Subject: centipede walking robot for a locomotion laboratory

We fit out test halls for universities. One customer studies how a long, soft body finds its way over uneven ground. It wants a segmented centipede walking robot, and with its partner laboratories expects to take five a year.

The study needs sixteen pairs of legs in a row. Each pair steps an eighth of a stride behind the pair ahead, and left and right are half a stride apart. This timing must not drift, and must come back by itself after a leg has jammed. No sensors or controller may be on board: the ground alone bends the trunk. It must bend to a radius of 250 mm, sideways and over humps and dips, and twist a quarter turn from head to tail.

It walks at 0.1 m/s and climbs 10 degrees, indoors, on boards and on dry, gritty paving. The belly should stay clear of a flat floor. With the power off it must stay standing. There is no payload.

The transport case is 1,350 mm long and 210 mm wide inside. The robot may weigh 2 kg, and people will pick it up by either end.

The supply is 12 V, on board, for 0.8 hours of walking at no more than 10 W. The laboratory has AAA NiMH cells and their chargers, so the cells must come out without tools. There must be a stop within 400 mm of every point of the trunk, and it must not be knocked if the robot rolls onto its back.

A small instrument workshop with two fitters will build it. The tooling money covers two small moulds and no more. We aim at a price of 4,500 euros a robot, moulds apart.

Please send us a proposal.

# The design

## What the timing and the ground ask

The case and sixteen leg pairs set the segment pitch. At 75 mm the robot is 1,218 mm long over its end legs. A 250 mm radius then asks 2 × asin(37.5 / 250) = 17.3 degrees of each joint, and a quarter turn over fifteen joints asks 6 degrees of twist. I design for 20 degrees of yaw and pitch and 10 of roll.

The mass goal is 1.5 kg. My estimate by pieces is nearer 1.7, so loads use that. A leg pair needs an estimated 15 mN m on average over a turn, and 75 while it lifts its segment. Each leg stage is rated at 100.

## One clock for thirty-two legs

| Choice | Option | Outcome |
|---|---|---|
| Leg drive | A motor for each pair | With no controller, two motors 5 % apart at 35 rpm lose an eighth of a turn in 4 s. Rejected |
| | One motor on a line shaft | Needs 31 mN m on the slope, 3.5 times the rating of a 10 mm high gearmotor. A larger one stands out of the deck. Rejected |
| | Five small motors on one line shaft | The shaft is the clock and the motors share the load. Chosen |
| Leg stage | Bevel gears, 3 to 1 | The shaft would carry 16 × 15 / 3 / 0.9 = 89 mN m, and nothing in the stage would hold the legs without power. Rejected |
| | Worm, 18 to 1 | Turns the corner, reduces and holds. Chosen |
| Trunk joint | Two crossed hinges | No twist. Rejected |
| | Rubber sleeve | No fixed centre for the shaft's coupling. Rejected |
| | Hollow ball with side springs | Bends and twists about one point. Chosen |

At 40 % worm efficiency the shaft needs 16 × 15 / 18 / 0.4 = 33 mN m on the level. A 10 degree slope adds 1.7 × 9.81 × sin 10° × 0.1 = 0.29 W at the legs. At 630 rpm, or 66 rad/s, that is 0.29 / 66 / 0.4 = 0.011 N m on the shaft, which makes 44 mN m. Five motors rated 9 mN m, geared 21 to 15, give 63.

## A trunk that bends round a turning shaft

The ball is 12.4 mm across in a 12.5 mm seat, and snaps past a lip 0.3 mm smaller on every side. I estimate 400 N to part them. Hung by one end, the first joint carries 1.7 × 9.81 × 15/16 = 16 N.

Inside the ball, a 1.5 mm cross pin runs in a 1.7 mm slot at the joint's centre. It cannot slip, so the timing passes on. Each span stands a quarter turn on from the last, and each wheel lags by two more teeth: (2 × 360 + 90) / 18 = 45 degrees, an eighth of a stride.

If the shaft seizes at one end, all motors stall into it: 5 × 25 × 1.4 = 175 mN m. At the slimmest section, the 2.2 mm neck of a brass coupling, that is 16 × 175 / (π × 2.2³) = 84 MPa of nominal shear, about half of what half-hard C360 bears before it yields.

Two folded springs flank each ball. Their thick lobes resist twist and their thin hinges let the trunk bend: an estimated 90 mN m a degree in roll, 9 in yaw and 12 in pitch. Stops act at 24 degrees of pitch and 14 of roll. The shells meet from 22 degrees of yaw.

## A jammed leg that finds its place again

The wheel is loose on its axle and drives it through the ridge of a sprung brass dog. The spring presses with 13.6 N, and the ridge should ride out at about 0.1 N m. That is 0.1 / 0.00724 = 14 N on a tooth. The ridge lies 1 mm off centre, so it drops back in only once a turn and the leg returns in step.

The legs leave their hubs at 60 degrees and curve outward to a 187 mm span. Their tips should give about 6 mm a newton.

## Gears that no printed face may place

A printed seat is too coarse for module 0.4 teeth at 7.25 mm centres. An aluminium plate therefore pilots the motor and holds the bush of the shaft gear, with both bores reamed in one holding. The gear's hexagon has 0.15 mm of play on the line shaft, which keeps to its own bushes.

## Two moulds, and the rest from bar and printer

Seven kinds of shell and five of tray would need twelve moulds for 160 pieces a year, so they are printed. The two moulds go to the pieces that flex at every step: 160 legs and 150 springs a year.

| Pieces | Material | Process, and what it asks |
|---|---|---|
| Shells, trays, covers, brackets, hubs | ASA | Filament printed; seats open upward |
| Domes | ASA | Printed on their backs, polished |
| Legs; joint springs | TPU, 98 and 95 Shore A | Moulded; the leg's mould parts in the plane of its bend, with a side pin for its hole, and the spring's at its foot |
| Balls, sockets | Acetal | Turned in one holding, milled flats |
| Line shaft, leg axles | 303 stainless hexagon | Turned journals; the bar's own flats drive |
| Worms, pinions, couplings, dogs | Brass C360 | Turned, then broached, hobbed or milled |
| Worm wheels, shaft gears | Acetal | Turned and hobbed |
| Clutch springs | 304 stainless | Coiled |
| Motor plates; blank plates | 6061-T6; 5052-H32 aluminium | Milled and reamed; laser cut |
| Boards | FR4 | Etched, soldered |

Gearmotors, bushes, washers, clips, screws, switches, connectors and cell holders are bought.

## Ten cells and three stops

Ten AAA cells in series make 12 V. Five motors at 0.17 A draw 0.85 A, or 9.4 W at 11 V. In 0.8 hours that is 0.68 Ah of the cells' 0.8. Pairs of cells lie under five domes that pull off by hand.

Three rocker switches in series stand on segments 5, 7 and 12. The farthest point, the nose, is 344 mm from one. A 3 A fuse guards the battery loom. Battery wires run mainly along the left and motor wires along the right, with slack at each joint and ties that take the pull off the terminals.

## Building it in step

Each joint is greased and snapped together on the bench. The trunk then grows from the head. Two 2 mm pins through the gear cases hold neighbouring axles 45 degrees apart while the next tray goes on. Looms and boards go into the open trays, the shells close from the tail, and legs come last. A shell comes off with four screws once its plugs are pulled, and without unsoldering. For the two rear switch shells, the shell ahead comes off first and a cable tie is cut. A snapped joint is replaced as a pair.

## Against the brief

- **Leg timing:** met; gears and pins fix 45 degrees between pairs, and each axle's keyed ends half a turn between left and right. Return after a jam: to be tested, with the slip torque.
- **No sensors or controller:** met.
- **Bend:** the joints allow a 216 mm radius, at 20 degrees. Over a hump the last two joints at each end miss the 17.3 degrees, which take 17.3 × 12 = 208 mN m: the end segment's weight gives its joint about 1.04 N × 37.5 mm = 39, and two segments give the next 156. Softer springs there would lower the belly, so I ask the buyer whether these joints may bend less. Whether the ground alone bends the others so far, and all joints sideways and in dips, is to be tested.
- **Twist:** missed on the ground. The joints allow 150 degrees, but a segment's weight on one foot gives at most 1.04 N × 93 mm = 97 mN m. With the front half on its right feet and the rear half on its left, the joints carry one to eight times that, 64 times in all, and twist by 64 × 97 / 90 = 69 degrees. Springs softer in roll would twist further, but the legs would then lift the trunk less. All but the two end joints need springs of 66 mN m a degree in roll: 62 × 97 / 66 = 91 degrees, with the middle joint at 12, past the 10 I design for but short of its stop. That leaves one degree to spare on estimated springs, so the twist must be measured on a built trunk. The belly's clearance must then be worked out again.
- **Speed:** to be tested. The tips run at 2π × 45 × 35 / 60 = 165 mm/s, and walking must keep 61 % of that.
- **Slope:** torque met, 44 of 63 mN m. To be tested: the grip, and whether the motor rail's 1.1 A resettable fuse holds at about 1 A.
- **Gritty paving:** to be tested. The gear rooms are walled, but nothing is sealed.
- **Belly clear:** missed at the ends. I estimate 4 mm or more in the middle, but the head and tail cases touch briefly once a turn. Stiffer legs and joint springs should help, but the trunk would follow the ground less. The end legs and the end joints' springs must be moulded in a harder TPU, its grade found by test, in which the end legs' clutches must not slip as they lift.
- **Standing without power:** to be tested; at 40 % efficiency the worms cannot be driven back.
- **Case:** met; 1,218 by 187 mm in 1,350 by 210.
- **Mass:** met; about 1.7 of 2 kg by estimate.
- **Lifting by one end:** to be tested. The lip bears the hanging weight 25 times over, by estimate, but a drooping trunk also levers the ball outward over the keel's stop. That load on lip, keel and jaws must be worked out before release.
- **12 V:** met. **10 W and 0.8 hours:** to be tested on the level, where the motors alone take 9.4 W and 85 % of the charge. Missed up 10 degrees: about 1 A, or 11 W, which takes the whole charge in 0.8 hours. I ask the buyer whether both limits may apply to level ground only.
- **Cells without tools:** met.
- **Stop within reach:** met; 344 of 400 mm. **Rolling over:** missed on grit coarser than 3 mm, else to be tested. A rim only 0.2 mm above the rocker could be used up by printing errors, and would let coarse grit press it. The bracket's rim therefore stands 3.2 mm above it, which leaves 3 mm after such errors. The rocker tips over 4.5 mm down, in an opening of 21 by 15 mm; whether every finger reaches that far is to be tested too. I ask the buyer how coarse the grit gets; beyond 3 mm the switch needs a deeper well or a cover.
- **Two moulds:** met, for legs and springs. The tooling money covers no more, so broaches and hobs for the turned pieces must go into the price.
- **Price, and five a year from two fitters:** not costed. Pieces, bought parts and hours must be added up before I quote. Printed shells, one type of gearmotor and shafts from hexagon bar serve it.

The model that follows still has the old springs and end legs. Both hold up its release, as the twist and the belly's clearance depend on them. The load on lip, keel and jaws, still to be worked out, holds it up too.

design.py (build123d, millimetres) builds the pieces and their assembly, and ends with product, the parts list, where each made piece names the folder of its shop programs. Its other words: bodies: what moves as one, the first standing still; joins: how the copies of a body hold; joints: a tree, each at 0 in the pose drawn; couples: gears, screws, belts and cables; followers: pushed along until they touch; springs: their two ends; cables: drawn only; order: each copy with the way it comes from, and how far; show: about six seconds of the product at work; yearly: how many are made in a year; spec: the ratings, loads, sizes and flows of such a product; drives: what moves each axis; balances: it walks, flies, swims or balances. Part 1 of 3:

FILE: design.py
"""Centipede walking robot: sixteen printed segments on sprung ball joints, five motors on one jointed line shaft, a worm stage and a slip clutch to each pair of legs."""
import math

from build123d import *


# A segment's own axes: x along the line shaft toward the head, y to the left, z up, origin midway between its two joints.
PITCH = 75
# From the head: what the shell carries; yaw, pitch and roll on the ground
TRUNK = [
    ("head", -21, -2, 9.5),
    ("flat", -19, 0, 1.5),
    ("dome", -9.5, 3, -6.5),
    ("flat", -0.5, -1, -14.5),
    ("switch", -5.5, -5, -9),
    ("slotted", -18, 0, -1),
    ("switch", -28, 4.5, 6.5),
    ("dome", -34, 1, 14),
    ("dome", -41, -0.5, 14),
    ("flat", -43, 3.5, 6),
    ("dome", -44.5, 4.5, -2.5),
    ("switch", -39.5, 0.5, -7.5),
    ("dome", -39, -4, -5.5),
    ("flat", -28, -4.5, 3),
    ("flat", -28.5, -0.5, 11),
    ("tail", -26, 1, 14),
]
HEAD_HEIGHT = 32.5  # of the line shaft above the ground
HEAD_PHASE = 230  # angle of the head's right leg below the forward direction, at which its wheel meets the worm's groove
MOTOR_SEGMENTS = (1, 4, 7, 10, 15)
ROOT = 7  # the segment from which the joints are counted
SIDES = (-1, 1)  # right, left
# The working range, each way from straight. Beyond it the shells meet at 22 to 25 degrees of yaw, and the stops at 24 of pitch and 14 of roll.
YAW_RANGE, PITCH_RANGE, ROLL_RANGE = 20, 20, 10
PITCH_STOP, ROLL_STOP = 24, 14

# Shell
HALF_WIDTH, DECK, DECK_T, WALL, EDGE = 29, 13, 2, 1.8, 0.5
CEILING, INSIDE = DECK - DECK_T, HALF_WIDTH - WALL
TONGUE_X, TONGUE_Y, NOTCH_X, NOTCH_Y, EAR_X, EAR_TIP = -31.5, 10, -24.5, 22, -36, 0.8
STEP_X, NOSE_Y, HORN_X, HORN_Y = 27, 25.5, 39, 22
SCALLOP_X, SCALLOP_Y = 32.5, 12.5  # where the scallop's arc runs out toward the horn
EAR_CUT, NOSE_CUT = (8, 7), (10, 8)  # length and height of the lower corners' bevels
HEAD_X, HEAD_Y, CHIN_Z, TAIL_X = 59.5, 26.5, 0, 6
MOTOR_WINDOW = (-23.5, 1.2, -6.2, 6.2)  # x from, x to, y from, y to
SIDE_WINDOW = (-18, 3, -25.5, -15.5)
LONG_SLOT = (-21, 18, 14.5, 22)
CROSS_SLOTS = [(x - 2, x + 2, 14.5, 26) for x in (4, 23)]
DECK_HOLE, DECK_HOLE_D = (-14, 19), 3
LEAD_SLOT, LEAD_SLOT_SIZE = (28, -19), (8, 3.6)  # where a switch's lead dives under the deck, short of the edges that close in a bend
EYE_X, EYE_Y, EYE_D = 43, 13, 3.3
FIT, LEAD_IN = 0.2, 0.5  # play in a printed seat, and the chamfer of its mouth

# Inside of shell and tray. The two touch only where the shell's four pillars stand in the sockets of the tray's pads.
AXLE_X, AXLE_Z = 16.5, -11
SKIRT, FLOOR_T = AXLE_Z, 1.6
FLOOR, SEAM = SKIRT + FLOOR_T, SKIRT + FIT
BULKHEAD_IN, BOSS_X, BOSS_Y, BULKHEAD_Y = 24.8, 28, 6.6, 16.5  # the bulkheads end at STEP_X, their bosses at BOSS_X; they part on the line shaft's axis
RIB_T, DRAINS, DRAIN_D = 1.6, [(-8, 0), (3, -17), (3, 17)], 2.5
DUCT_D, DUCT_Z, TROUGH_DRAIN_Y = 2.2, -18.7, 14  # the duct drains the gear case to both flanks, clear of the ground
TAIL_BULKHEAD = -3  # inner face
MOTOR_X, ROOM_Y, ROOM_WALL, POST_TOP = 1, 8, 1.2, 5
PLATE_T, PLATE_Y, PLATE_TOP, PLATE_CORNER, SHAFT_SLOT = 1.52, 7.2, CEILING - FIT / 2, 0.5, 4.4
PILLARS = [(x, side * 10.6) for x in (-16, 6) for side in SIDES]
TAIL_PILLARS = [(x, side * 10.6) for x in (-11, 6) for side in SIDES]
BOSS_D, PILOT_D, CLEAR_D, HEAD_ROOM_D = 5.8, 2, 2.9, 5.4  # for 2.5 mm tapping screws
PAD_D, PAD_RIM, PAD_TOP, SCREW_SEAT = 8.2, -5.4, -6.6, -8.6
# The front left socket locates the shell, and the rear right one, a slot that points at it, keeps it from turning. The other two only bear it.
SOCKET_ROOM, TRAY_HOLE_D = 0.6, 3.1  # play of a pillar along the slot and in the two wide sockets; the screws' holes, ISO 273 coarse
CASE_X, CASE_FLAT, CASE_Z, CHEEK_Z, CHEEK_Y = 6, 6, -21, -17.5, 25

# Worm stage, 18 to 1. Worms, motor gears, thrust washers, clutches and couplings run in a PTFE grease for plastics, NLGI 2, put in before the shells go on.
# A pair of legs asks up to 75 mN m while it lifts its segment, and 15 on average over a turn. Through greased worms, 40 % efficient, that is 33 mN m
# of the line shaft on the level and 44 up 10 degrees, where the motors are rated 63.
WORM_MODULE, WHEEL_TEETH, HELIX, WORM_BACKLASH, WHEEL_BACKLASH, MESH_ROOM = 0.8, 18, 6, 0.15, 0.05, 0.1
WORM_LEAD = math.pi * WORM_MODULE / math.cos(math.radians(HELIX))
WHEEL_D = WHEEL_TEETH * WORM_LEAD / math.pi
WORM_D = -2 * (AXLE_Z + MESH_ROOM) - WHEEL_D
WORM_L, WORM_CHAMFER, WHEEL_W, WHEEL_BORE, WHEEL_ROOM = 13.4, 0.5, 6, 5.5, 4.5
SLIDE, SHAFT_MOUTH, AXLE_MOUTH = 0.03, 3.8, 6.2  # play of worm, dog and gears on their shafts, and the lead-in of their bores
TOOTH_LAG, SHAFT_LEAD = 2, 90  # each pair of legs lags by two teeth of the wheel and the coupling's quarter turn: 45 degrees, two waves on the trunk
# Timing. A worm fits its shaft one way only. Two 2 mm pins, pushed up through the gear cases into two neighbouring axles, hold these one lag apart.
LEG_LAG = (TOOTH_LAG * 360 + SHAFT_LEAD) / WHEEL_TEETH
TIMING_Y, TIMING_D, TIMING_DEPTH, TIMING_GUIDE_D = 15, 2.05, 3, 2.2
# Slip clutch. The wheel is loose on its axle and drives it through the ridge of a sprung dog, which rides out of its groove at about 0.1 N m, the stage's rating.
# The ridge lies off centre, so it drops in only once a turn, and the legs come back in step by themselves.
DOG_D, DOG_T, DOG_GAP, RIDGE_H, RIDGE_Y, GROOVE_DEPTH, GROOVE_L = 10, 4, 0.1, 1, 1, 1.3, 9.6
COIL_WIRE, COIL_D, COIL_TURNS, COIL_FREE, COIL_L = 0.8, 8.6, 5, 20, 11  # 13.6 N as fitted, 15 on top of the ridge
DOG_Z = -WHEEL_W / 2 - DOG_GAP  # along the axle, toward the right
COIL_Z = DOG_Z - DOG_T - COIL_L
# Motor gears, 1.4 to 1. One plate pilots the motor's boss and bears the shaft gear's hub, so no printed face sets their distance: 7.3 at most, a contact ratio of 1.27.
GEAR_MODULE, PINION_TEETH, GEAR_TEETH, GEAR_SHIFT, GEAR_W, GEAR_X, GEAR_BACKLASH = 0.4, 15, 21, 0.2, 3.6, 5.5, 0.06
GEAR_BUSH, GEAR_HUB_L, GEAR_FLOAT, PRESS = (5, 8, 4), 3.8, 0.15, 0.03  # ISO 2795 bush: bore, outside, length. The line shaft floats in the gear's hexagon, and keeps to its own two bushes.
MOUNT_Y, MOUNT_TOP, MOUNT_T, MOUNT_WEB, MOUNT_STEP, MOUNT_HOLE_D = 6.5, CEILING - FIT, GEAR_BUSH[2], 1.6, 5, 1.8  # the plate is thick up to its step, and a web at the motor
FOOT_SCREW_Y, FOOT_SCREW_D, FOOT_SCREW_PITCH, FOOT_SCREW_L, FOOT_THREAD_L, FOOT_HOLE_D = 4.5, 2, 0.4, 5, 4.5, 2.4
MOTOR_Z = GEAR_MODULE * (PINION_TEETH + GEAR_TEETH) / 2 + MESH_ROOM / 2
PINION_OD, GEAR_OD = GEAR_MODULE * (PINION_TEETH + 2 + 2 * GEAR_SHIFT), GEAR_MODULE * (GEAR_TEETH + 2 - 2 * GEAR_SHIFT)
# Shafts
SHAFT_HEX, SHAFT_FLAT, JOURNAL_END, SHAFT_END, END_PLAY, END_CHAMFER = 3, 1, 28.2, 32.5, 0.3, 0.3
AXLE_HEX, AXLE_END, AXLE_FLATS, AXLE_THREAD_L = 5, 36.5, 3.6, 5.5
RUN = 0.04  # running clearance, off the journals
SHAFT_BUSH = (3, 4.5, 3, 7.5, 0.75)  # bore, outside, length, flange, flange's thickness
AXLE_BUSH = (5, 7, 5, 11, 1)
SHIM_D, SHIM_T = 6, 0.5
SHAFT_SHOULDER = BULKHEAD_IN - SHAFT_BUSH[4] - END_PLAY - SHIM_T
AXLE_SHOULDER = CHEEK_Y - AXLE_BUSH[4] - END_PLAY
SHAFT_CLIP, AXLE_CLIP, CLIP_PLAY = (2.3, 6, 0.6), (4, 9, 0.7), 0.05  # DIN 6799: groove, outside, thickness
SHAFT_GROOVE = AXLE_X - WORM_L / 2 - 2 * CLIP_PLAY - SHAFT_CLIP[2]  # where it begins, between the shaft gear and the worm
AXLE_GROOVES = [z - CLIP_PLAY / 2 for z in (COIL_Z - AXLE_CLIP[2], WHEEL_W / 2)]  # behind the clutch's spring and the wheel
# The axle turns in a curbed trough under two covers. For each side: the trough's width, the curbs' top, and how far out the cover reaches.
FLANGE_ROOM_D, FLANGE_ROOM_Y = AXLE_BUSH[3] + 0.6, CHEEK_Y - 2.4
TROUGH = {-1: (AXLE_BUSH[1] + FIT, -7.4, CHEEK_Y - AXLE_BUSH[4] - FIT), 1: (FLANGE_ROOM_D, PAD_RIM, CHEEK_Y - FIT)}
COVER_Y, COVER_T, COVER_LAP, COVER_RIB, KEEPER_Y, KEEPER_H = ROOM_Y - ROOM_WALL, 1, 0.6, 1, 13.5, 8

# Trunk joint: a hollow ball in a socket, with a folded spring on either side; lengths are from the joint's centre
JOINT_HALF, JOINT_END = PITCH / 2 - BOSS_X - FIT, PITCH / 2 - BULKHEAD_IN  # to the collar and to a bulkhead's inner face
SOCKET_D, RIM = 15.5, 3
LUG_R, LUG_W, LUG_BACK, LUG_FILLET, LUG_PAD_Z = 12.5, 4, 3.5, 3.175, 9  # the lug on the socket meets the tongue ahead when the trunk sags
# The ball is a whole sphere that snaps past a lip of 0.3. Lip and seat lie 0.05 from it all round at every angle, and shut the greased coupling in.
BALL_D, BALL_PLAY, BALL_FACE, STEM_D, GRIP = 12.4, 0.1, 2.8, 8, 2.1
FLANGE_D, FLANGE_T, CHAMBER_D, CHAMBER_END, MOUTH_D, MOUTH_END = 10.6, 1, 5.2, 10, 6.8, 3.7
JOINT_FLATS = 8.6
KEEL_R, KEEL_Z, KEEL_ROOT, KEEL_W, KEEL_FOOT_W = 4, -18, -16, 6, 10  # a keel between two jaws under the joint stops roll and droop
JAW_TOP, JAW_REACH, JAW_TIP, JAW_TIP_Z = -12, 3.4, 2, -13.5
JAW_Y = KEEL_R * math.cos(math.radians(ROLL_STOP)) - KEEL_Z * math.sin(math.radians(ROLL_STOP))
SPRING_Y, SPRING_FOLD, SPRING_CREST, SPRING_BEND, SPRING_Z, SPRING_T = 9.6, 7.4, 1.5, 1.5, (SKIRT, POST_TOP), 1.1
LOBE_L, LOBE_T, LOBE_SHIFT, LOBE_BLEND = 9.2, 5.2, 0.6, 0.5  # the spring's two stiff lobes stand a little toward the ball
BEAD_X, BEAD_D, BEAD_PLAY, POST_R, POST_FLOOR = 24.4, 3, 0.1, 2.8, 1.4  # the spring's ends in the tray's posts
# Line shaft's coupling, inside the ball: a cross pin in a slotted cup, both keyed on the shafts' flats
CUP_D, CUP_BORE, CUP_MOUTH, CUP_FLOOR, CUP_BACK, SLOT_W, SLOT_END = 6.4, 4.4, 2, 2.4, 3.2, 1.7, 2.3
STUD_D, STUD_FACE, STUD_NECK_D, STUD_NECK_END, STUD_FLOOR, STUD_CUTTER, STUD_RELIEF = 4, 1.6, 2.2, 3.4, 4.8, 1.587, 1.75
SLEEVE_D, SLEEVE_END, CROSS_PIN_D, CROSS_PIN_L, CROSS_HOLE_D = 4.6, PITCH / 2 - JOURNAL_END, 1.5, 6, 1.55

# Hub and leg: y along the axle, r away from it
HUB_D, HUB_IN, HUB_OUT, HUB_HOLE_D = 16.5, 29.5, 47, 5.4
CUFF_Y, CUFF_REACH, CUFF_ANGLE, CUFF_W, CUFF_T = 38, 7.5, 60, 19, 15.5
TANG_Y, TANG_W, TANG_T, TANG_END, TANG_WAIST, TANG_ROOT = 40.5, 5.2, 8, -4.5, 2.8, (-0.8, 10.4, 8.4)  # at the root: offset, width, thickness
HUB_SCREW_D, HUB_SCREW_PITCH, HUB_SCREW_L, HUB_SCREW_HEAD, PIN_D, PIN_L = 2, 0.4, 4, (5, 2), 3, 8  # a shoulder screw, whose shoulder is the leg's cross pin
HUB_SEAT, LEG_HOLE_D = AXLE_END + PIN_L - FIT, PIN_D + FIT
ROOT_Y = CUFF_Y + CUFF_REACH * math.cos(math.radians(CUFF_ANGLE))
ROOT_R = CUFF_REACH * math.sin(math.radians(CUFF_ANGLE))
# y, r, slope to the axle, width in the plane of the bend, thickness
LEG = [(ROOT_Y, ROOT_R, CUFF_ANGLE, 13, 9), (48.5, 17.5, 51, 9.2, 6.8), (58.5, 26.5, 36, 6.8, 5.4), (70, 33.5, 29, 5.4, 4.6), (81.5, 39.5, 26, 4.2, 3.8), (93, 45, 25, 3, 3)]

# Dome: x, half width, height above the deck
DOME = [(-30, 26, 7.5), (-13, 26.8, 10.5), (4, 26.8, 12), (21, 26, 12), (37, 22.5, 9)]
DOME_WALL, DOME_FULL, DOME_RIM, DOME_RIM_Z, DOME_SCALLOP_R, DOME_BACK_R = 1.2, 2.6, 10, 4, 22, 90
DOME_SLITS, DOME_SLIT_H = [(-12.5, -2), (5.5, 16)], 1.2  # for a fingernail, on either side of a catch
DOME_RELIEF = (13.8, 23, 2.6)
CATCH_X, CATCH_Y, CATCH_T, CATCH_BARB, CATCH_TIP = (DOME_SLITS[0][1], DOME_SLITS[1][0]), 22.2, 1.2, 0.5, 4.4
HOLDER_X, HOLDER_Z, HOLDER_FLOOR, HOLDER_BOSS, HOLDER_PILOT_D = -2.3, 6.6, 1.2, (5, 2.4), 1.6  # the boss's diameter and foot
PLUG_WINDOW = (-19, -5, 16, 25.2)

# Switch bracket
BRACKET_H, BRACKET_TOP, BRACKET_FOOT, BRACKET_Y, BRACKET_WALL = 27, (2.5, 28), (-13, 29.5), (13.5, 9.8), 1.6
PLINTH, PLINTH_H, RAMP_SLOT, LEDGE_L, LEDGE_Y, LEDGE_H = 1.2, 2.4, 5, 8, 12, 8
SWITCH_X, SWITCH_WELL, LEAD_PORT, LEAD_PORT_SIZE = 15.3, 8.2, (17, 15), (8.4, 6.4)  # the rocker stays 3.2 below the bracket's top, out of reach of grit up to 3 mm
BRACKET_SCREWS = [(-3, -10.5), (21, 10.5)]

# Boards and wiring, all in the trays
BOARD_T, BOARD_HOLE_D = 1.6, 2.7
MOTOR_BOARD = [(-22.5, -26.7), (8, -26.7), (10, -24.7), (24.4, -24.7), (24.4, -18.8), (17.4, -18.8), (17.4, -15.2), (-17, -15.2), (-17, -19.2), (-22.5, -19.2)]
MOTOR_BOARD_Z, MOTOR_BOARD_HOLES, TERMINAL_AT, JACK_AT = 1.2, [(-19.2, -23), (4, -23.6)], (-7.5, -21), (13.6, -19.2)
HEAD_BOARD = [(28.5, 21), (42, 21), (52, 12)]  # corners of its left half
HEAD_BOARD_Z, HEAD_BOARD_HOLES, LED_Z, BOARD_PILOT = 3, [(44.5, -6), (44.5, 6)], 8.4, 7
HEADER_X, HEADER_Y = 36, 17
TIE_Y, LOW_TIE_Z, HIGH_TIE_Z = 18.4, -5.8, -4.8  # cable ties take the pull off the terminals and plugs
FRONT_TIE, REAR_TIE, HEAD_TIE, LEAD_TIE = (9.4, -TIE_Y, HIGH_TIE_Z), (-13.5, -TIE_Y, LOW_TIE_Z), (-8, TIE_Y, LOW_TIE_Z), (3, -22, HIGH_TIE_Z)
SOCKET_X, SOCKET_Y, SOCKET_Z, LYING_AT, WIRE_SLOT = -12, 21.5, 5, (-5, -11, -5), 2.6  # the middle of a socket of the battery loom, upright or lying
CRADLE_LIP = 0.3  # on either cheek, over the edges of a lying socket

# Bought units
MOTOR_W, MOTOR_H, MOTOR_GEARS, MOTOR_CAN, MOTOR_CAP = 12, 10, 9, 11, 4
MOTOR_SHAFT_D, MOTOR_SHAFT_L, MOTOR_BOSS, MOTOR_HOLES, MOTOR_TAGS = 3, 10, 4, 4.5, 4
MOUNT_PILOT_D = MOTOR_BOSS + 0.02
HOLDER_L, HOLDER_W, HOLDER_H, HOLDER_WALL, CELL_PITCH = 52, 24.5, 12, 1.5, 11.5
CELL_D, CELL_L, EYELET_D, FUSE_D, FUSE_L, FUSE_LEAD = 10.3, 44.3, 2.4, 2.8, 7.1, 0.6
CELL_STUD = HOLDER_L / 2 - HOLDER_WALL - 0.9  # where a cell's plus end stands
SWITCH_L, SWITCH_W, SWITCH_RIM, SWITCH_CUT, SWITCH_DEPTH, SWITCH_TILT, SWITCH_TABS = 21, 15, 2, (19.2, 13), 12.5, 10, (0, -7)
SWITCH_Z, SWITCH_LUG = DECK + BRACKET_H - SWITCH_WELL, 4.5
POLE_PITCH, TERMINAL_FRONT, TERMINAL_BACK, TERMINAL_H, TERMINAL_MOUTH_Z = 5, 4, 3.6, 10, 3.6
HEADER_PITCH, HEADER_W, HEADER_H, HEADER_MOUTH, PLUG_W, PLUG_H, PLUG_Z, PLUG_END, LED_PITCH = 2.5, 7.4, 6.1, 7.6, 5.8, 4.2, 3, 10, 2.54
PLUG_TIP, CRIMP_D, CRIMP_L, SOCKET_L, BARB, BARB_L = 2.4, 2, 3, 10, 0.4, 1.6
JACK_PITCH, JACK_W, JACK_H, JACK_MOUTH, JACK_BACK, JACK_PLUG, JACK_PLUG_Z = 1.5, 6, 3.7, 3, 2, (5, 4.4, 2.4), 1.7  # the motor's plug: length, width, height
CABLE_TIE_BUNDLE = 4.2  # two wires and their rail
CABLE_TIE_W = 2.5  # strap width
CABLE_TIE_T = 1  # strap thickness
CABLE_TIE_HEAD_L = 5  # head length, along the strap
CABLE_TIE_HEAD_W = 4.7  # width over all, across the head or its screw eye
CABLE_TIE_HEAD_H = 3.6  # head height, outward from the bundle
CABLE_TIE_HOLE = 0  # screw hole in the eye, 0 without one
CABLE_TIE_EYE_T = 0  # thickness of the eye, 0 without one

UP = (Align.CENTER, Align.CENTER, Align.MIN)
DOWN = (Align.CENTER, Align.CENTER, Align.MAX)
UPRIGHT = {side: Location(Plane((SOCKET_X, side * SOCKET_Y, SOCKET_Z), x_dir=(0, 0, -1), z_dir=(0, side, 0))) for side in SIDES}
LYING = Location(Plane(LYING_AT, x_dir=(0, 1, 0), z_dir=(1, 0, 0)))


def block(x0, x1, y0, y1, z0, z1):
    """A box between limits."""
    return Solid.make_box(abs(x1 - x0), abs(y1 - y0), abs(z1 - z0), Plane((min(x0, x1), min(y0, y1), min(z0, z1))))


def post(x, y, d, z0, z1):
    return Solid.make_cylinder(d / 2, z1 - z0, Plane((x, y, z0)))


def along_x(y, z, d, x0, x1):
    return Solid.make_cylinder(d / 2, abs(x1 - x0), Plane((min(x0, x1), y, z), z_dir=(1, 0, 0)))


def along_y(x, z, d, y0, y1):
    return Solid.make_cylinder(d / 2, abs(y1 - y0), Plane((x, min(y0, y1), z), z_dir=(0, 1, 0)))


def plan(kind, inset=0.0):
    """A shell seen from above, ears and nose still filled in; inset steps in from its flanks."""
    side = HALF_WIDTH - inset
    with BuildSketch() as outline:
        back = TAIL_X if kind == "tail" else EAR_X
        with Locations((back, 0)):
            Rectangle(STEP_X - inset - back, 2 * side, align=(Align.MIN, Align.CENTER))
            if kind == "tail":
                Circle(side)
        if kind == "head":
            with Locations((STEP_X, 0)):
                Ellipse(HEAD_X - STEP_X - inset, HEAD_Y - inset)
        else:
            left = [(STEP_X - 3, NOSE_Y - inset), (STEP_X, NOSE_Y - inset), (HORN_X, HORN_Y - inset)]
            Polygon(*[(x, -y) for x, y in left], *left[::-1], align=None)
    return outline.sketch


def rear_notch():
    """What the ears and the tongue leave free for the nose behind."""
    left = [(TONGUE_X, TONGUE_Y), (NOTCH_X, NOTCH_Y), (EAR_X, HALF_WIDTH - EAR_TIP), (EAR_X - 1, HALF_WIDTH - EAR_TIP)]
    with BuildSketch() as notch:
        Polygon(*left, *[(x, -y) for x, y in left[::-1]], align=None)
    return notch.sketch


def scallop():
    with BuildSketch() as bite:
        with BuildLine():
            Polyline((SCALLOP_X, -SCALLOP_Y), (HORN_X, WALL - HORN_Y), (HORN_X + 1, 0), (HORN_X, HORN_Y - WALL), (SCALLOP_X, SCALLOP_Y))
            ThreePointArc((SCALLOP_X, SCALLOP_Y), (STEP_X, 0), (SCALLOP_X, -SCALLOP_Y))
        make_face()
    return bite.sketch


def bulkheads(kind):
    """Inner and outer face of the rear and the front bulkhead, and whether a trunk joint hangs in it."""
    rear = (TAIL_BULKHEAD, TAIL_BULKHEAD - STEP_X + BULKHEAD_IN, False) if kind == "tail" else (-BULKHEAD_IN, -STEP_X, True)
    return [rear, (BULKHEAD_IN, STEP_X, kind != "head")]


def bulkhead_walls(kind, z0, z1, rear_y=BULKHEAD_Y):
    return [block(inner, outer, *[side * (y if joint else ROOM_Y) for side in (-1, 1)], z0, z1) for (inner, outer, joint), y in zip(bulkheads(kind), (rear_y, BULKHEAD_Y))]


def bulkhead_boss(inner, foot, top):
    """Thickens a bulkhead round the neck of ball or socket, from the parting plane to the ceiling or the floor."""
    end = math.copysign(1, inner)
    with BuildPart() as boss:
        with BuildSketch(Plane.XZ):
            if top < 0:
                corners = [(BOSS_X, top), (STEP_X, top)]
            elif end > 0:  # it ends well under the scallop's edge
                corners = [(BOSS_X, 7), (STEP_X, 8)]
            else:  # it runs out under the tongue, as a pad for the socket's lug
                corners = [(BOSS_X, 6), (-TONGUE_X, LUG_PAD_Z), (-TONGUE_X, top), (STEP_X, top)]
            Polygon(*[(end * x, z) for x, z in [(STEP_X, foot), (BOSS_X, foot), *corners]], align=None)
        extrude(amount=BOSS_Y, both=True)
    return boss.part


def gussets(inner, y, foot, tip, length):
    """A pair of ribs behind a bulkhead: length long at the height foot, running out at the height tip."""
    corners = [(inner, foot), (inner - math.copysign(length, inner), foot), (inner, tip)]
    return [Solid.extrude(Face(Wire.make_polygon([(x, side * y, z) for x, z in corners])), (0, side * RIB_T, 0)) for side in (-1, 1)]


def tie_rail(at, turn=0):
    """A bridge on the floor, round which a cable tie holds two wires."""
    window, foot = CABLE_TIE_W / 2 + 0.25, FLOOR - at[2]
    return Pos(at) * Rot(Z=turn) * (block(-window - ROOM_WALL, window + ROOM_WALL, 0.1 - RIB_T, 0.1, foot, 1.5) - block(-window, window, -RIB_T, RIB_T, foot, -1.5))


def trough_plan(side, grow, end):
    """The axle's trough on that side and the room of its bush's flange, seen from above about the axle's line; grow steps out from their walls."""
    with BuildSketch() as outline:
        for width, start in ((TROUGH[side][0], COVER_Y), (FLANGE_ROOM_D, FLANGE_ROOM_Y - grow)):
            with Locations((0, side * (start + end) / 2)):
                Rectangle(width + 2 * grow, end - start)
    return outline.sketch


def mouth(plane, width, length):
    """The lead-in on either side of a seat that lies along the plane's normal."""
    half = [(width / 2 - LEAD_IN, -2 * LEAD_IN), (width / 2 + LEAD_IN, 0), (width / 2 - LEAD_IN, 2 * LEAD_IN)]
    return Solid.extrude(Face(Wire.make_polygon([plane.from_local_coords(p) for p in half + [(-u, -v) for u, v in half]])), plane.z_dir * length)


def seats(kind, keyed):
    """Seats of the bushes and of ball and socket, and room for the clutch. Shell and tray each hold one half; only the tray's keys the flanges."""
    cuts = [along_y(AXLE_X, AXLE_Z, AXLE_BUSH[1] + FIT, -HALF_WIDTH - 1, HALF_WIDTH + 1), mouth(Plane.XZ.offset(-HALF_WIDTH).shift_origin((AXLE_X, HALF_WIDTH, AXLE_Z)), AXLE_BUSH[1] + FIT, 2 * HALF_WIDTH)]
    cuts += [along_y(AXLE_X, AXLE_Z, FLANGE_ROOM_D, side * FLANGE_ROOM_Y, side * CHEEK_Y) for side in SIDES]
    cuts += [along_y(AXLE_X, AXLE_Z, DOG_D + 1, 0, DOG_T - DOG_Z + 1.5 * RIDGE_H), along_y(AXLE_X, AXLE_Z, AXLE_CLIP[1] + 1, 0, 1 - AXLE_GROOVES[0])]
    for inner, outer, joint in bulkheads(kind):
        end = math.copysign(1, outer)
        d, reach = (STEM_D + FIT, end * BOSS_X) if joint else (SHAFT_BUSH[1] + FIT, outer)
        cuts += [along_x(0, 0, d, inner, reach), mouth(Plane.YZ.offset(inner), d, reach - inner)]
        if joint and keyed:
            cuts.append(along_x(0, 0, FLANGE_D + 2 * FIT, inner, inner + end * FLANGE_T) & block(-PITCH, PITCH, -(JOINT_FLATS + FIT) / 2, (JOINT_FLATS + FIT) / 2, SKIRT, DECK))
            cuts.append(mouth(Plane.YZ.offset(inner), JOINT_FLATS + FIT, end * FLANGE_T))
        elif joint:
            cuts.append(along_x(0, 0, FLANGE_D + 2 * FIT, inner, inner + end * FLANGE_T))
    return cuts


def beads(kind):
    """Where the ends of the joint springs stand."""
    return [(math.copysign(BEAD_X, inner), side * SPRING_Y) for inner, outer, joint in bulkheads(kind) if joint for side in SIDES]


def posts(kind, grow=0.0):
    """What stands up from the tray to hold the springs and the motor plate; grow gives the room for it in the shell."""
    solids, top = [], POST_TOP + grow
    for x, y in beads(kind):
        end, side = math.copysign(1, x), math.copysign(1, y)
        solids.append(block(x - end * (POST_R + grow), end * STEP_X, y - POST_R - grow, y + POST_R + grow, SKIRT - POST_FLOOR, top))
        solids.append(block(end * BULKHEAD_IN, end * STEP_X, y, side * BULKHEAD_Y, FLOOR, top))
    if kind != "tail":
        solids += [block(MOTOR_X - ROOM_WALL - grow, MOTOR_X + PLATE_T + ROOM_WALL + grow, side * (MOTOR_WINDOW[3] - grow), side * (PLATE_Y + ROOM_WALL + grow), FLOOR, top) for side in SIDES]
    return solids


def pillars(kind):
    return TAIL_PILLARS if kind == "tail" else PILLARS


def shell(kind):
    """Deck, flanks and the upper halves of all seats."""
    windows = {"slotted": [MOTOR_WINDOW, LONG_SLOT, (*LONG_SLOT[:2], -LONG_SLOT[2], -LONG_SLOT[3])] + CROSS_SLOTS, "tail": CROSS_SLOTS, "dome": []}.get(kind, [MOTOR_WINDOW, SIDE_WINDOW] + CROSS_SLOTS)
    with BuildPart() as part:
        with BuildSketch(Plane.XY.offset(SEAM)):
            add(plan(kind))
            if kind != "tail":
                add(rear_notch(), mode=Mode.SUBTRACT)
            if kind != "head":
                add(scallop(), mode=Mode.SUBTRACT)
        extrude(amount=DECK - SEAM)
        chamfer(part.faces().sort_by(Axis.Z)[-1].edges(), EDGE - 0.1)
        with BuildSketch(Plane.XY.offset(SKIRT)):
            add(plan(kind, WALL))
            if kind != "tail":  # the ears thin out toward their tips
                Polygon((EAR_X, EAR_TIP - HALF_WIDTH), (NOTCH_X, -INSIDE), (NOTCH_X, INSIDE), (EAR_X, HALF_WIDTH - EAR_TIP), align=None)
        extrude(amount=CEILING - SKIRT, mode=Mode.SUBTRACT)
        with BuildSketch(Plane.XZ):  # bevels under ears and nose
            if kind != "tail":
                Polygon((EAR_X, SKIRT), (EAR_X + EAR_CUT[0], SKIRT), (EAR_X, SKIRT + EAR_CUT[1]), align=None)
            tip, rise = (HEAD_X, CHIN_Z) if kind == "head" else (HORN_X, SKIRT + NOSE_CUT[1])
            Polygon((HORN_X - NOSE_CUT[0], SKIRT), (tip, SKIRT), (tip, rise), align=None)
        extrude(amount=HALF_WIDTH, both=True, mode=Mode.SUBTRACT)
        add(bulkhead_walls(kind, FIT, CEILING, SPRING_Y + POST_R))  # the rear one is narrow: the horns behind leave the wires room beside it in any bend
        for inner, outer, joint in bulkheads(kind):
            if joint:
                add([bulkhead_boss(inner, FIT, CEILING), *gussets(inner, SPRING_Y + POST_R + (EDGE if inner > 0 else -RIB_T), CEILING, POST_TOP + 2 * FIT, 6)])
        for side in SIDES:  # the gear room's walls keep wires and coarse dirt from the worm
            add(block(MOTOR_X + PLATE_T + FIT, BULKHEAD_IN - FIT, side * (ROOM_Y - ROOM_WALL), side * ROOM_Y, FLOOR + FIT, CEILING))
            add(block(BULKHEAD_IN - FIT, BULKHEAD_IN, side * (ROOM_Y - ROOM_WALL), side * ROOM_Y, FIT, CEILING))
            width, top, _ = TROUGH[side]  # wall and keeper hold the trough's cover down
            foot, reach = top + COVER_T + FIT, width / 2 + ROOM_WALL + FIT
            add(block(AXLE_X - reach, AXLE_X + reach, side * COVER_Y, side * ROOM_Y, FLOOR, foot), mode=Mode.SUBTRACT)
            with BuildSketch(Plane.YZ.offset(AXLE_X)):
                Polygon((side * ROOM_Y, foot), (side * KEEPER_Y, foot), (side * KEEPER_Y, foot + COVER_T), (side * ROOM_Y, foot + KEEPER_H), align=None)
            extrude(amount=RIB_T / 2, both=True)
        with BuildSketch(Plane.YZ.offset(AXLE_X - CASE_FLAT)):  # cheeks for the axle's bushes, sloped to print
            Polygon((CHEEK_Y, SEAM), (INSIDE, SEAM), (INSIDE, 1), (CHEEK_Y, -2), align=None)
            mirror(about=Plane.YZ)
        extrude(amount=STEP_X - WALL - AXLE_X + CASE_FLAT, dir=(1, 0, 0))
        if MOTOR_WINDOW in windows:  # a hollow over the pinion
            add(along_x(0, MOTOR_Z, PINION_OD + 1.6, GEAR_X - 1, GEAR_X + GEAR_W + 1), mode=Mode.SUBTRACT)
        else:
            add(block(MOTOR_X, MOTOR_X + PLATE_T + FIT, -ROOM_Y, ROOM_Y, FLOOR + FIT, CEILING).cut(block(0, GEAR_X, -SHAFT_SLOT / 2, SHAFT_SLOT / 2, SKIRT, SHAFT_SLOT / 2)))
        add(posts(kind, FIT), mode=Mode.SUBTRACT)
        for x, y in pillars(kind):
            add([post(x, y, PAD_D + 2 * FIT, SKIRT, PAD_RIM + FIT), block(x - BOSS_D / 2, x + BOSS_D / 2, 0, y, SKIRT, PAD_RIM + FIT)], mode=Mode.SUBTRACT)
            add([post(x, y, BOSS_D, PAD_TOP + LEAD_IN, CEILING), Solid.make_cone(BOSS_D / 2 - LEAD_IN, BOSS_D / 2, LEAD_IN, Plane((x, y, PAD_TOP)))])
            add(post(x, y, PILOT_D, PAD_TOP, PAD_TOP + 8), mode=Mode.SUBTRACT)
        add(seats(kind, False), mode=Mode.SUBTRACT)
        for window in windows:
            add(block(*window, CEILING, DECK), mode=Mode.SUBTRACT)
        if SIDE_WINDOW in windows:
            add(post(*DECK_HOLE, DECK_HOLE_D, CEILING, DECK), mode=Mode.SUBTRACT)
    return part.part


def make_flat_shell():
    return shell("flat")


def make_slotted_shell():
    return shell("slotted")


def make_tail_shell():
    return shell("tail")


def make_head_shell():
    with BuildPart() as part:
        add(shell("head"))
        with Locations(*[Plane((EYE_X, side * EYE_Y, CEILING), z_dir=(0, 0, -1)) for side in SIDES]):
            CounterSinkHole(EYE_D / 2, EYE_D / 2 + LEAD_IN, DECK_T, counter_sink_angle=90)
    return part.part


def make_front_switch_shell():
    """Its switch's lead goes down through the side window."""
    with BuildPart() as part:
        add(shell("switch"))
        add([post(x, y, CLEAR_D, CEILING, DECK) for x, y in BRACKET_SCREWS], mode=Mode.SUBTRACT)
    return part.part


def make_switch_shell():
    """Its switch's lead goes on to the segment ahead."""
    with BuildPart() as part:
        add(make_front_switch_shell())
        with BuildSketch(Plane.XY.offset(CEILING)):
            with Locations(LEAD_SLOT):
                RectangleRounded(*LEAD_SLOT_SIZE, 1)
        extrude(amount=DECK_T, mode=Mode.SUBTRACT)
        chamfer(part.edges(Select.LAST).group_by(Axis.Z)[0] + part.edges(Select.LAST).group_by(Axis.Z)[-1], EDGE)
    return part.part


def make_battery_shell():
    x0, x1, y = HOLDER_X - HOLDER_L / 2 - FIT, HOLDER_X + HOLDER_L / 2 + FIT, HOLDER_W / 2 + FIT
    with BuildPart() as part:  # the holder's well
        add(shell("dome"))
        with BuildSketch(Plane.XY.offset(CEILING)):  # the well's rear corners are rounded, for the wires that pass them
            with Locations((x0 - 0.8, 0)):
                Rectangle(x1 + ROOM_WALL - x0 + 0.8, 2 * (y + ROOM_WALL), align=(Align.MIN, Align.CENTER))
            fillet(vertices().group_by(Axis.X)[0], RIB_T)
        extrude(amount=HOLDER_Z - HOLDER_FLOOR - CEILING)
        add(post(HOLDER_X, 0, *HOLDER_BOSS, HOLDER_Z))
        add([block(x0, x1, -y, y, HOLDER_Z, DECK), post(HOLDER_X, 0, HOLDER_PILOT_D, HOLDER_BOSS[1], HOLDER_Z)], mode=Mode.SUBTRACT)
        for side in SIDES:
            add(block(*PLUG_WINDOW[:2], side * PLUG_WINDOW[2], side * PLUG_WINDOW[3], CEILING, DECK), mode=Mode.SUBTRACT)
            add(block(CATCH_X[0] - FIT, CATCH_X[1] + FIT, side * (CATCH_Y - CATCH_T - CATCH_BARB - FIT), side * (CATCH_Y + FIT / 2), CEILING, DECK), mode=Mode.SUBTRACT)
    return part.part


def keel():
    """Reaches back under the joint. Its round nose lies on the axis of yaw and its shank is slimmer."""
    with BuildPart() as part:
        with BuildSketch(Plane.XZ):
            Polygon((-BULKHEAD_IN, SKIRT), (-BULKHEAD_IN, KEEL_Z), (KEEL_ROOT, SKIRT), align=None)
        extrude(amount=KEEL_FOOT_W / 2, both=True)
        add([block(-PITCH / 2, -BULKHEAD_IN, -KEEL_W / 2, KEEL_W / 2, KEEL_Z, SKIRT), post(-PITCH / 2, 0, 2 * KEEL_R, KEEL_Z, SKIRT)])
        add(block(-STEP_X, POST_R - BEAD_X, -SPRING_Y, SPRING_Y, SKIRT - POST_FLOOR, SKIRT))
    return part.part


def jaws():
    """Take the keel ahead between them: its flanks stop the roll, and its nose, against their root, the droop."""
    back, tip, stop = AXLE_X + CASE_FLAT, PITCH / 2 + JAW_REACH, math.radians(PITCH_STOP)
    with BuildPart() as part:
        with BuildSketch(Plane.XY.offset(KEEL_Z)):
            Polygon((back, JAW_Y), (tip, JAW_Y), (tip, JAW_Y + JAW_TIP), (STEP_X, BULKHEAD_Y), (back, BULKHEAD_Y), align=None)
            mirror(about=Plane.XZ)
        extrude(amount=JAW_TOP - KEEL_Z)
        with BuildSketch(Plane.XZ):  # the tips pass under the springs
            Polygon((tip - KEEL_R, JAW_TOP), (tip, JAW_TIP_Z), (tip, JAW_TOP), align=None)
        extrude(amount=BULKHEAD_Y, both=True, mode=Mode.SUBTRACT)
        with BuildSketch(Plane.XZ):
            Polygon((BEAD_X, FLOOR), (back, KEEL_Z), *[(PITCH / 2 - KEEL_R / math.cos(stop) + z * math.tan(stop), z) for z in (KEEL_Z, FLOOR)], align=None)
        extrude(amount=JAW_Y, both=True)
    return part.part


def cradle(place):
    """Two cheeks into which a socket of the loom snaps; its wires, or those that only pass, lie in the slot between them."""
    half_w, half_h = (HEADER_W + FIT) / 2, (HEADER_H + FIT) / 2
    sleeve = (place * block(1 - SOCKET_L / 2, SOCKET_L / 2 + ROOM_WALL, -half_w - ROOM_WALL, half_w + ROOM_WALL, -half_h - ROOM_WALL, half_h + ROOM_WALL)).bounding_box()
    with BuildPart() as part:
        add(block(sleeve.min.X, sleeve.max.X, sleeve.min.Y, sleeve.max.Y, FLOOR, sleeve.max.Z))
        with Locations(place):
            Box(SOCKET_L, 2 * half_w, 2 * half_h, mode=Mode.SUBTRACT)
            Box(PITCH, PITCH, WIRE_SLOT, mode=Mode.SUBTRACT)
            add(block(-BARB_L - FIT / 2, FIT, -half_w + 1, half_w - 1, -HEADER_H, HEADER_H), mode=Mode.SUBTRACT)
    return part.part


def lying_cradle():
    """Open at the top: the socket is pushed down between two lips, high on the cheeks where these can spring, and its barbs slide down grooves into their windows."""
    half_w, half_h = (HEADER_W + FIT) / 2, (HEADER_H + FIT) / 2
    catch, groove, lip, top = -BARB_L - FIT / 2, half_h + BARB, half_h - CRADLE_LIP, half_w + ROOM_WALL
    with BuildPart() as part:
        add(cradle(LYING))
        with Locations(LYING):
            add([block(catch, SOCKET_L / 2, 0, top, -half_h, half_h), block(catch, FIT, 0, top, -groove, groove)], mode=Mode.SUBTRACT)
        with BuildSketch(Plane(LYING * Location(Plane.YZ)).offset(catch)):
            Polygon((0, -lip), (half_w + FIT, -lip), (top, -half_h), (top, half_h), (half_w + FIT, lip), (0, lip), align=None)
        extrude(amount=-SOCKET_L / 2, mode=Mode.SUBTRACT)
    return part.part


def tray(kind, driven=False):
    """Floor, gear case and the lower halves of all seats; driven: for a motor plate in place of a blank one."""
    with BuildPart() as part:
        with BuildSketch(Plane.XY.offset(SKIRT)):
            add(plan(kind, WALL + FIT))
            with Locations((STEP_X, 0)):
                Rectangle(PITCH, PITCH, align=(Align.MIN, Align.CENTER), mode=Mode.SUBTRACT)
            if kind != "tail":  # clear of the nose behind
                left = [(-STEP_X, BULKHEAD_Y), (NOTCH_X + 2, HALF_WIDTH), (EAR_X, HALF_WIDTH)]
                Polygon(*left, *[(x, -y) for x, y in left[::-1]], align=None, mode=Mode.SUBTRACT)
        extrude(amount=FLOOR_T)
        add([block(AXLE_X - CASE_FLAT - FIT, STEP_X, side * (CHEEK_Y - FIT), side * HALF_WIDTH, SKIRT, FLOOR) for side in (-1, 1)], mode=Mode.SUBTRACT)
        with BuildSketch(Plane.XZ):
            Polygon((CASE_X, SKIRT), (AXLE_X - CASE_FLAT, CASE_Z), (AXLE_X + CASE_FLAT, CASE_Z), (STEP_X, SKIRT), align=None)
        extrude(amount=HALF_WIDTH, both=True)
        chamfer(part.faces().sort_by(Axis.Z)[0].edges().filter_by(Axis.X), CHEEK_Z - CASE_Z)
        add(bulkhead_walls(kind, FLOOR, 0) + posts(kind))
        for inner, outer, joint in bulkheads(kind):
            if joint:
                add([bulkhead_boss(inner, 0, FLOOR), jaws() if inner > 0 else keel(), *gussets(inner, BULKHEAD_Y - RIB_T, FLOOR, 0, 2.8)])
                add(gussets(inner, WHEEL_ROOM + FIT, FLOOR, -2, 3.2) if inner > 0 else gussets(inner, ROOM_Y - RIB_T - 0.6, FLOOR, -1, 12))
        for side, (width, top, end) in TROUGH.items():  # curbs carry the covers, and keep what lies on the floor out of the trough
            with BuildSketch(Plane((AXLE_X, 0, FLOOR))):
                add(trough_plan(side, ROOM_WALL, CHEEK_Y - FIT))
                add(trough_plan(side, 0, CHEEK_Y), mode=Mode.SUBTRACT)
            extrude(amount=top - FLOOR)
        for x, y in beads(kind):  # keyholes for the springs
            add([post(x, y, BEAD_D + BEAD_PLAY, *SPRING_Z), block(x, math.copysign(STEP_X, x), y - (SPRING_T + FIT) / 2, y + (SPRING_T + FIT) / 2, *SPRING_Z)], mode=Mode.SUBTRACT)
            add(Pos(x, y) * lead_in(BEAD_D + 2 * LEAD_IN, POST_TOP, -1), mode=Mode.SUBTRACT)
        if kind != "tail" and not driven:  # grooves for the blank plate
            add(block(MOTOR_X - FIT / 2, MOTOR_X + PLATE_T + FIT / 2, -PLATE_Y - FIT / 2, PLATE_Y + FIT / 2, FLOOR, POST_TOP), mode=Mode.SUBTRACT)
            add(mouth(Plane.XZ.offset(-PLATE_Y - FIT / 2).shift_origin((MOTOR_X + PLATE_T / 2, PLATE_Y + FIT / 2, POST_TOP)), PLATE_T + FIT, 2 * PLATE_Y + FIT), mode=Mode.SUBTRACT)
        if not driven:  # closes the gear room under the shaft
            add(block(MOTOR_X, MOTOR_X + PLATE_T, FIT - SHAFT_SLOT / 2, SHAFT_SLOT / 2 - FIT, FLOOR, -SHAFT_SLOT / 2))
        add(seats(kind, True), mode=Mode.SUBTRACT)
        add(along_y(AXLE_X, AXLE_Z, WHEEL_D + 2 * WORM_MODULE + 1, -WHEEL_ROOM, WHEEL_ROOM) & block(0, BULKHEAD_IN + 1, -PITCH, PITCH, CASE_Z, 0), mode=Mode.SUBTRACT)
        for width, y0, y1 in ((AXLE_BUSH[1] + FIT, -CHEEK_Y, CHEEK_Y), (DOG_D + 1, 0, DOG_T - DOG_Z + 1.5 * RIDGE_H), (AXLE_CLIP[1] + 1, 0, 1 - AXLE_GROOVES[0])):  # the axle goes in from above
            add(block(AXLE_X - width / 2, AXLE_X + width / 2, y0, y1, AXLE_Z, POST_TOP), mode=Mode.SUBTRACT)
        add([block(AXLE_X - FLANGE_ROOM_D / 2, AXLE_X + FLANGE_ROOM_D / 2, side * FLANGE_ROOM_Y, side * CHEEK_Y, AXLE_Z, FLOOR) for side in SIDES], mode=Mode.SUBTRACT)
        add([post(x, y, PAD_D, FLOOR, PAD_RIM) for x, y in pillars(kind)])
        slotted, *wide, locating = pillars(kind)
        with BuildSketch(Plane.XY.offset(PAD_TOP)):  # sockets for the shell's pillars
            with Locations(locating):
                Circle((BOSS_D + FIT) / 2)
            with Locations(slotted):
                SlotOverall(BOSS_D + SOCKET_ROOM, BOSS_D + FIT, rotation=math.degrees(math.atan2(locating[1] - slotted[1], locating[0] - slotted[0])))
            with Locations(*wide):
                Circle((BOSS_D + SOCKET_ROOM) / 2)
        extrude(amount=PAD_RIM - PAD_TOP, mode=Mode.SUBTRACT)
        for x, y in pillars(kind):
            add([post(x, y, TRAY_HOLE_D, SCREW_SEAT, PAD_TOP), post(x, y, HEAD_ROOM_D, CASE_Z, SCREW_SEAT)], mode=Mode.SUBTRACT)
        add([post(x, y, DRAIN_D, SKIRT, FLOOR) for x, y in DRAINS], mode=Mode.SUBTRACT)  # what falls through the deck's windows drops out again
        add(along_y(AXLE_X, DUCT_Z, DUCT_D, -HALF_WIDTH, HALF_WIDTH), mode=Mode.SUBTRACT)  # through the bottom of the wheel's pocket
        add([post(AXLE_X, y, DUCT_D - FIT, DUCT_Z, AXLE_Z) for y in (TROUGH_DRAIN_Y, *[side * (FLANGE_ROOM_Y + CHEEK_Y) / 2 for side in SIDES])], mode=Mode.SUBTRACT)
        with Locations(*[Pos(AXLE_X, -TIMING_Y, AXLE_Z) * Rot(Y=end * LEG_LAG / 2) for end in SIDES]):  # guides for the timing pin, one leaning toward either joint
            Cylinder(TIMING_GUIDE_D / 2, DECK, align=DOWN, mode=Mode.SUBTRACT)
    return part.part


def motor_tray(kind):
    with BuildPart() as part:
        add(tray(kind, True))
        for z, height, taper in ((FLOOR, POST_TOP - FLOOR, 0), (POST_TOP - LEAD_IN, LEAD_IN, -45)):  # the motor plate finds its place on the floor by the line shaft, and is then screwed down
            with BuildSketch(Plane.XY.offset(z)):
                with Locations((MOTOR_X + MOUNT_T / 2, 0)):
                    Rectangle(MOUNT_T + 2 * FIT, 2 * (MOUNT_Y + FIT))
            extrude(amount=height, taper=taper, mode=Mode.SUBTRACT)
        add([post(MOTOR_X + MOUNT_T / 2, side * FOOT_SCREW_Y, FOOT_HOLE_D, SKIRT, FLOOR) for side in SIDES], mode=Mode.SUBTRACT)
        add([post(x, y, BOSS_D, FLOOR, MOTOR_BOARD_Z) for x, y in MOTOR_BOARD_HOLES] + [tie_rail(at) for at in (FRONT_TIE, REAR_TIE)])
        add([post(x, y, PILOT_D, MOTOR_BOARD_Z - BOARD_PILOT, MOTOR_BOARD_Z) for x, y in MOTOR_BOARD_HOLES], mode=Mode.SUBTRACT)
    return part.part


def loom_tray(*places):
    with BuildPart() as part:
        add(tray("flat"))
        add([cradle(place) for place in places])
    return part.part


def make_tray():
    return loom_tray(*UPRIGHT.values())


def make_link_tray():
    """Its near socket lies across the floor, beside the tie for the lead of the switch behind."""
    with BuildPart() as part:
        add([loom_tray(UPRIGHT[1]), lying_cradle(), tie_rail(LEAD_TIE, 180)])
    return part.part


def make_motor_tray():
    return motor_tray("flat")


def make_tail_tray():
    return tray("tail")

def make_head_tray():
    bend = HORN_X - NOSE_CUT[0]
    with BuildPart() as part:
        with BuildSketch(Plane.XZ):  # the chin follows the shell's bevel
            Polygon((STEP_X - 1, SKIRT), (bend, SKIRT), (HEAD_X, CHIN_Z), (HEAD_X, CHIN_Z + FLOOR_T), (bend, FLOOR), (STEP_X - 1, FLOOR), align=None)
        extrude(amount=HALF_WIDTH, both=True)
        with BuildSketch(Plane.XY.offset(SKIRT)):
            add(plan("head", WALL + FIT))
        extrude(amount=DECK - SKIRT, mode=Mode.INTERSECT)
        add([motor_tray("head"), tie_rail(HEAD_TIE, 180)])
        width, top, _ = TROUGH[1]  # a stop locates the clutch's cover, as a spring's post does elsewhere
        add(block(AXLE_X + (DOG_D + 1) / 2, AXLE_X + width / 2 + ROOM_WALL, COVER_Y, SPRING_Y + POST_R, FLOOR, top + COVER_T))
        add([post(x, y, BOSS_D, HEAD_BOARD_Z - BOARD_PILOT - 1, HEAD_BOARD_Z) for x, y in HEAD_BOARD_HOLES])
        add([post(x, y, PILOT_D, HEAD_BOARD_Z - BOARD_PILOT, HEAD_BOARD_Z) for x, y in HEAD_BOARD_HOLES], mode=Mode.SUBTRACT)
        with BuildSketch(Plane.XZ):
            Polygon((bend, SKIRT), (HEAD_X, SKIRT), (HEAD_X, CHIN_Z), align=None)
        extrude(amount=HALF_WIDTH, both=True, mode=Mode.SUBTRACT)
    return part.part


def cover(side):
    """Lies on the curbs of that side, and is located by the ribs under it. Its origin is over the axle's middle."""
    width, top, end = TROUGH[side]
    with BuildPart() as part:
        with BuildSketch():
            add(trough_plan(side, COVER_LAP, end))
        extrude(amount=COVER_T)
        with BuildSketch():
            add(trough_plan(side, -FIT, end))
            Rectangle(width - 2 * (FIT + COVER_RIB), PITCH, mode=Mode.SUBTRACT)
        extrude(amount=-COVER_RIB)
        add(block(BEAD_X - POST_R - FIT - AXLE_X, width, 0, side * (SPRING_Y + POST_R + FIT), -COVER_RIB, COVER_T), mode=Mode.SUBTRACT)  # clear of the spring's post
    return part.part


def make_axle_cover():
    return cover(-1)


def make_clutch_cover():
    return cover(1)


def arch(x, half, height):
    """A section of the dome: a full arch on a flat base."""
    turns = [math.pi * k / 12 for k in range(13)]
    points = [(x, half * math.copysign(abs(math.cos(t)) ** (2 / DOME_FULL), math.cos(t)), height * abs(math.sin(t)) ** (2 / DOME_FULL) if 0 < k < 12 else 0) for k, t in enumerate(turns)]
    return Face(Wire([Edge.make_spline([Vector(p) for p in points]), Edge.make_line(points[-1], points[0])]))


def dome_rim(inset):
    """The scallop at the dome's front, rolled back toward the crown."""
    r, top = DOME_SCALLOP_R + inset, DOME[2][2] + 1 - inset
    with BuildPart() as cutter:
        with BuildSketch(Plane.XZ):
            with BuildLine():
                roll = EllipticalCenterArc((DOME_SCALLOP_R + DOME_RIM, DOME_RIM_Z), DOME_RIM - inset, top - DOME_RIM_Z, start_angle=90, arc_size=90)
                Polyline(roll @ 1, (r, -1), (0, -1), (0, top + 3), (DOME_SCALLOP_R + DOME_RIM, top + 3), roll @ 0)
            make_face()
        revolve(axis=Axis.Z)
    return Pos(STEP_X + DOME_SCALLOP_R, 0, 0) * cutter.part


def make_dome():
    """Its origin lies on the deck. It snaps on, and pulls off by hand for a change of cells."""
    above = HOLDER_Z + HOLDER_H - DECK
    with BuildPart() as room:
        loft([arch(x, half - DOME_WALL, height - DOME_WALL) for x, half, height in DOME])
        add(post(DOME[0][0] + DOME_BACK_R + FIT, 0, 2 * (DOME_BACK_R - DOME_WALL), -1, DECK), mode=Mode.INTERSECT)
        add(dome_rim(DOME_WALL), mode=Mode.SUBTRACT)
        add([block(*CATCH_X, side * (CATCH_Y - CATCH_T), side * CATCH_Y, 0, DECK) for side in SIDES], mode=Mode.SUBTRACT)  # the catches hang from the roof
        # two ribs keep the cells and their holder down
        add([block(x, x + DOME_WALL, -HOLDER_W / 2, HOLDER_W / 2, above + FIT / 2, DECK) for x in (-20, 14)], mode=Mode.SUBTRACT)
    with BuildPart() as part:
        loft([arch(*row) for row in DOME])
        add(post(DOME[0][0] + DOME_BACK_R + FIT, 0, 2 * DOME_BACK_R, -1, DECK), mode=Mode.INTERSECT)
        add(dome_rim(0), mode=Mode.SUBTRACT)
        add(room.part, mode=Mode.SUBTRACT)
        add(block(HOLDER_X, DOME[-1][0], -HOLDER_W / 2 - 2 * FIT, HOLDER_W / 2 + 2 * FIT, 0, DOME_RIM_Z), mode=Mode.SUBTRACT)
        add(block(HOLDER_X - HOLDER_L / 2 - FIT, HOLDER_X + HOLDER_L / 2 + FIT, -HOLDER_W / 2 - FIT, HOLDER_W / 2 + FIT, 0, above + FIT / 2), mode=Mode.SUBTRACT)
        add([block(DOME[0][0], NOTCH_X, side * DOME_RELIEF[0], side * DOME_RELIEF[1], 0, DOME_RELIEF[2]) for side in (-1, 1)], mode=Mode.SUBTRACT)  # room for the horns behind
        add([block(*slit, side * CATCH_Y, side * HALF_WIDTH, 0, DOME_SLIT_H) for slit in DOME_SLITS for side in SIDES], mode=Mode.SUBTRACT)
        with BuildSketch(Plane.YZ.offset(CATCH_X[0])):  # barbs under the deck, ramped both ways
            edge, barb = CATCH_Y + FIT / 2, -DECK_T - CATCH_BARB
            Polygon((CATCH_Y - CATCH_T, 0), (CATCH_Y - CATCH_T, -CATCH_TIP), (CATCH_Y - CATCH_BARB, -CATCH_TIP), (edge + CATCH_BARB, barb - FIT), (edge + CATCH_BARB, barb), (CATCH_Y, FIT / 2 - DECK_T), (CATCH_Y, 0), align=None)
            mirror(about=Plane.YZ)
        extrude(amount=CATCH_X[1] - CATCH_X[0], dir=(1, 0, 0))
    return part.part


def wedge(inset):
    """The bracket's body: a ramp up to a level top, with leaning flanks."""
    top, lean = BRACKET_H - (SWITCH_WELL + inset if inset else 0), inset * 1.2
    share = top / BRACKET_H
    corners = [(BRACKET_FOOT[0] + lean, BRACKET_FOOT[1] - inset, BRACKET_Y[0] - inset, 0)]
    corners.append((*[a + (b - a) * share for a, b in zip(corners[0], (BRACKET_TOP[0] + lean, BRACKET_TOP[1] - inset, BRACKET_Y[1] - inset))], top))
    with BuildPart() as body:
        for x0, x1, y, z in corners:
            with BuildSketch(Plane.XY.offset(z)):
                with Locations(((x0 + x1) / 2, 0)):
                    RectangleRounded(x1 - x0, 2 * y, 2.5 - inset)
        loft()
    return body.part


def make_switch_bracket():
    """Its origin lies on the deck."""
    with BuildPart() as part:
        add(wedge(0))
        fillet(part.faces().sort_by(Axis.Z)[-1].edges(), 1)
        with BuildSketch():
            with Locations(((BRACKET_TOP[0] + BRACKET_FOOT[1] + PLINTH) / 2, 0)):
                RectangleRounded(BRACKET_FOOT[1] + PLINTH - BRACKET_TOP[0], 2 * (BRACKET_Y[0] + PLINTH), 3)
        extrude(amount=PLINTH_H)
        with BuildSketch():  # a ledge across the front
            with Locations((BRACKET_FOOT[1] + PLINTH, 0)):
                RectangleRounded(LEDGE_L, 2 * LEDGE_Y, 1, align=(Align.MAX, Align.CENTER))
        extrude(amount=LEDGE_H)
        add(wedge(BRACKET_WALL).cut(*[post(x, y, BOSS_D, 0, 8) for x, y in BRACKET_SCREWS]), mode=Mode.SUBTRACT)
        add([post(x, y, PILOT_D, 0, 6.6) for x, y in BRACKET_SCREWS], mode=Mode.SUBTRACT)
        with Locations((SWITCH_X, 0, BRACKET_H)):  # panel cut-out of a 21 x 15 rocker switch, in a well that guards it when the robot lies on its back
            Box(SWITCH_L + 2 * FIT, SWITCH_W + 2 * FIT, SWITCH_WELL, align=DOWN, mode=Mode.SUBTRACT)
            Box(SWITCH_CUT[0] + FIT, SWITCH_CUT[1], 2 * SWITCH_WELL, align=DOWN, mode=Mode.SUBTRACT)
        with BuildSketch(Plane.XZ.offset(SWITCH_W / 2)):  # the lead's plug passes this port
            with Locations(LEAD_PORT):
                RectangleRounded(*LEAD_PORT_SIZE, 1.5)
        extrude(amount=BRACKET_Y[0], mode=Mode.SUBTRACT)
        add(block(BRACKET_FOOT[0], MOTOR_X, *MOTOR_WINDOW[2:], 0, RAMP_SLOT), mode=Mode.SUBTRACT)  # air for the motor
    return part.part


def joint_foot(collar_d):
    """What ball and socket share, as (radius, length): collar, neck and flange for the bulkhead, the bush's seat and the coupling's chamber."""
    seat = SHAFT_BUSH[1] / 2
    return [(collar_d / 2, JOINT_HALF), (STEM_D / 2, JOINT_HALF), (STEM_D / 2, JOINT_END - FLANGE_T), (FLANGE_D / 2, JOINT_END - FLANGE_T), (FLANGE_D / 2, JOINT_END),
            (seat + END_CHAMFER, JOINT_END), (seat, JOINT_END - END_CHAMFER), (seat, CHAMBER_END), (CHAMBER_D / 2, CHAMBER_END)]


def on_circle(d, known):
    """The other coordinate of a point on a circle about the origin."""
    return math.sqrt(d * d / 4 - known * known)


def flats(z0, z1):
    """What the mill takes off either side of a flange."""
    return [block(-SOCKET_D, SOCKET_D, side * JOINT_FLATS / 2, side * SOCKET_D, z0, z1) for side in (-1, 1)]


def make_joint_ball():
    """Its origin is the ball's centre, the stem points to +z. The flats of the flange key it in the bulkhead."""
    face, root = (on_circle(BALL_D, BALL_FACE), -BALL_FACE), (STEM_D / 2, on_circle(BALL_D, STEM_D / 2))
    with BuildPart() as part:
        with BuildSketch(Plane.XZ):
            with BuildLine():
                ThreePointArc(face, (BALL_D / 2, 0), root)
                Polyline(root, (STEM_D / 2, JOINT_HALF - FLANGE_T), (FLANGE_D / 2, JOINT_HALF - FLANGE_T), *joint_foot(FLANGE_D),
                         (CHAMBER_D / 2, MOUTH_END), (MOUTH_D / 2, MOUTH_END), (MOUTH_D / 2, END_CHAMFER - BALL_FACE), (MOUTH_D / 2 + END_CHAMFER, -BALL_FACE), face)
            make_face()
        revolve(axis=Axis.Z)
        add(flats(JOINT_END - FLANGE_T, JOINT_END), mode=Mode.SUBTRACT)
    return part.part
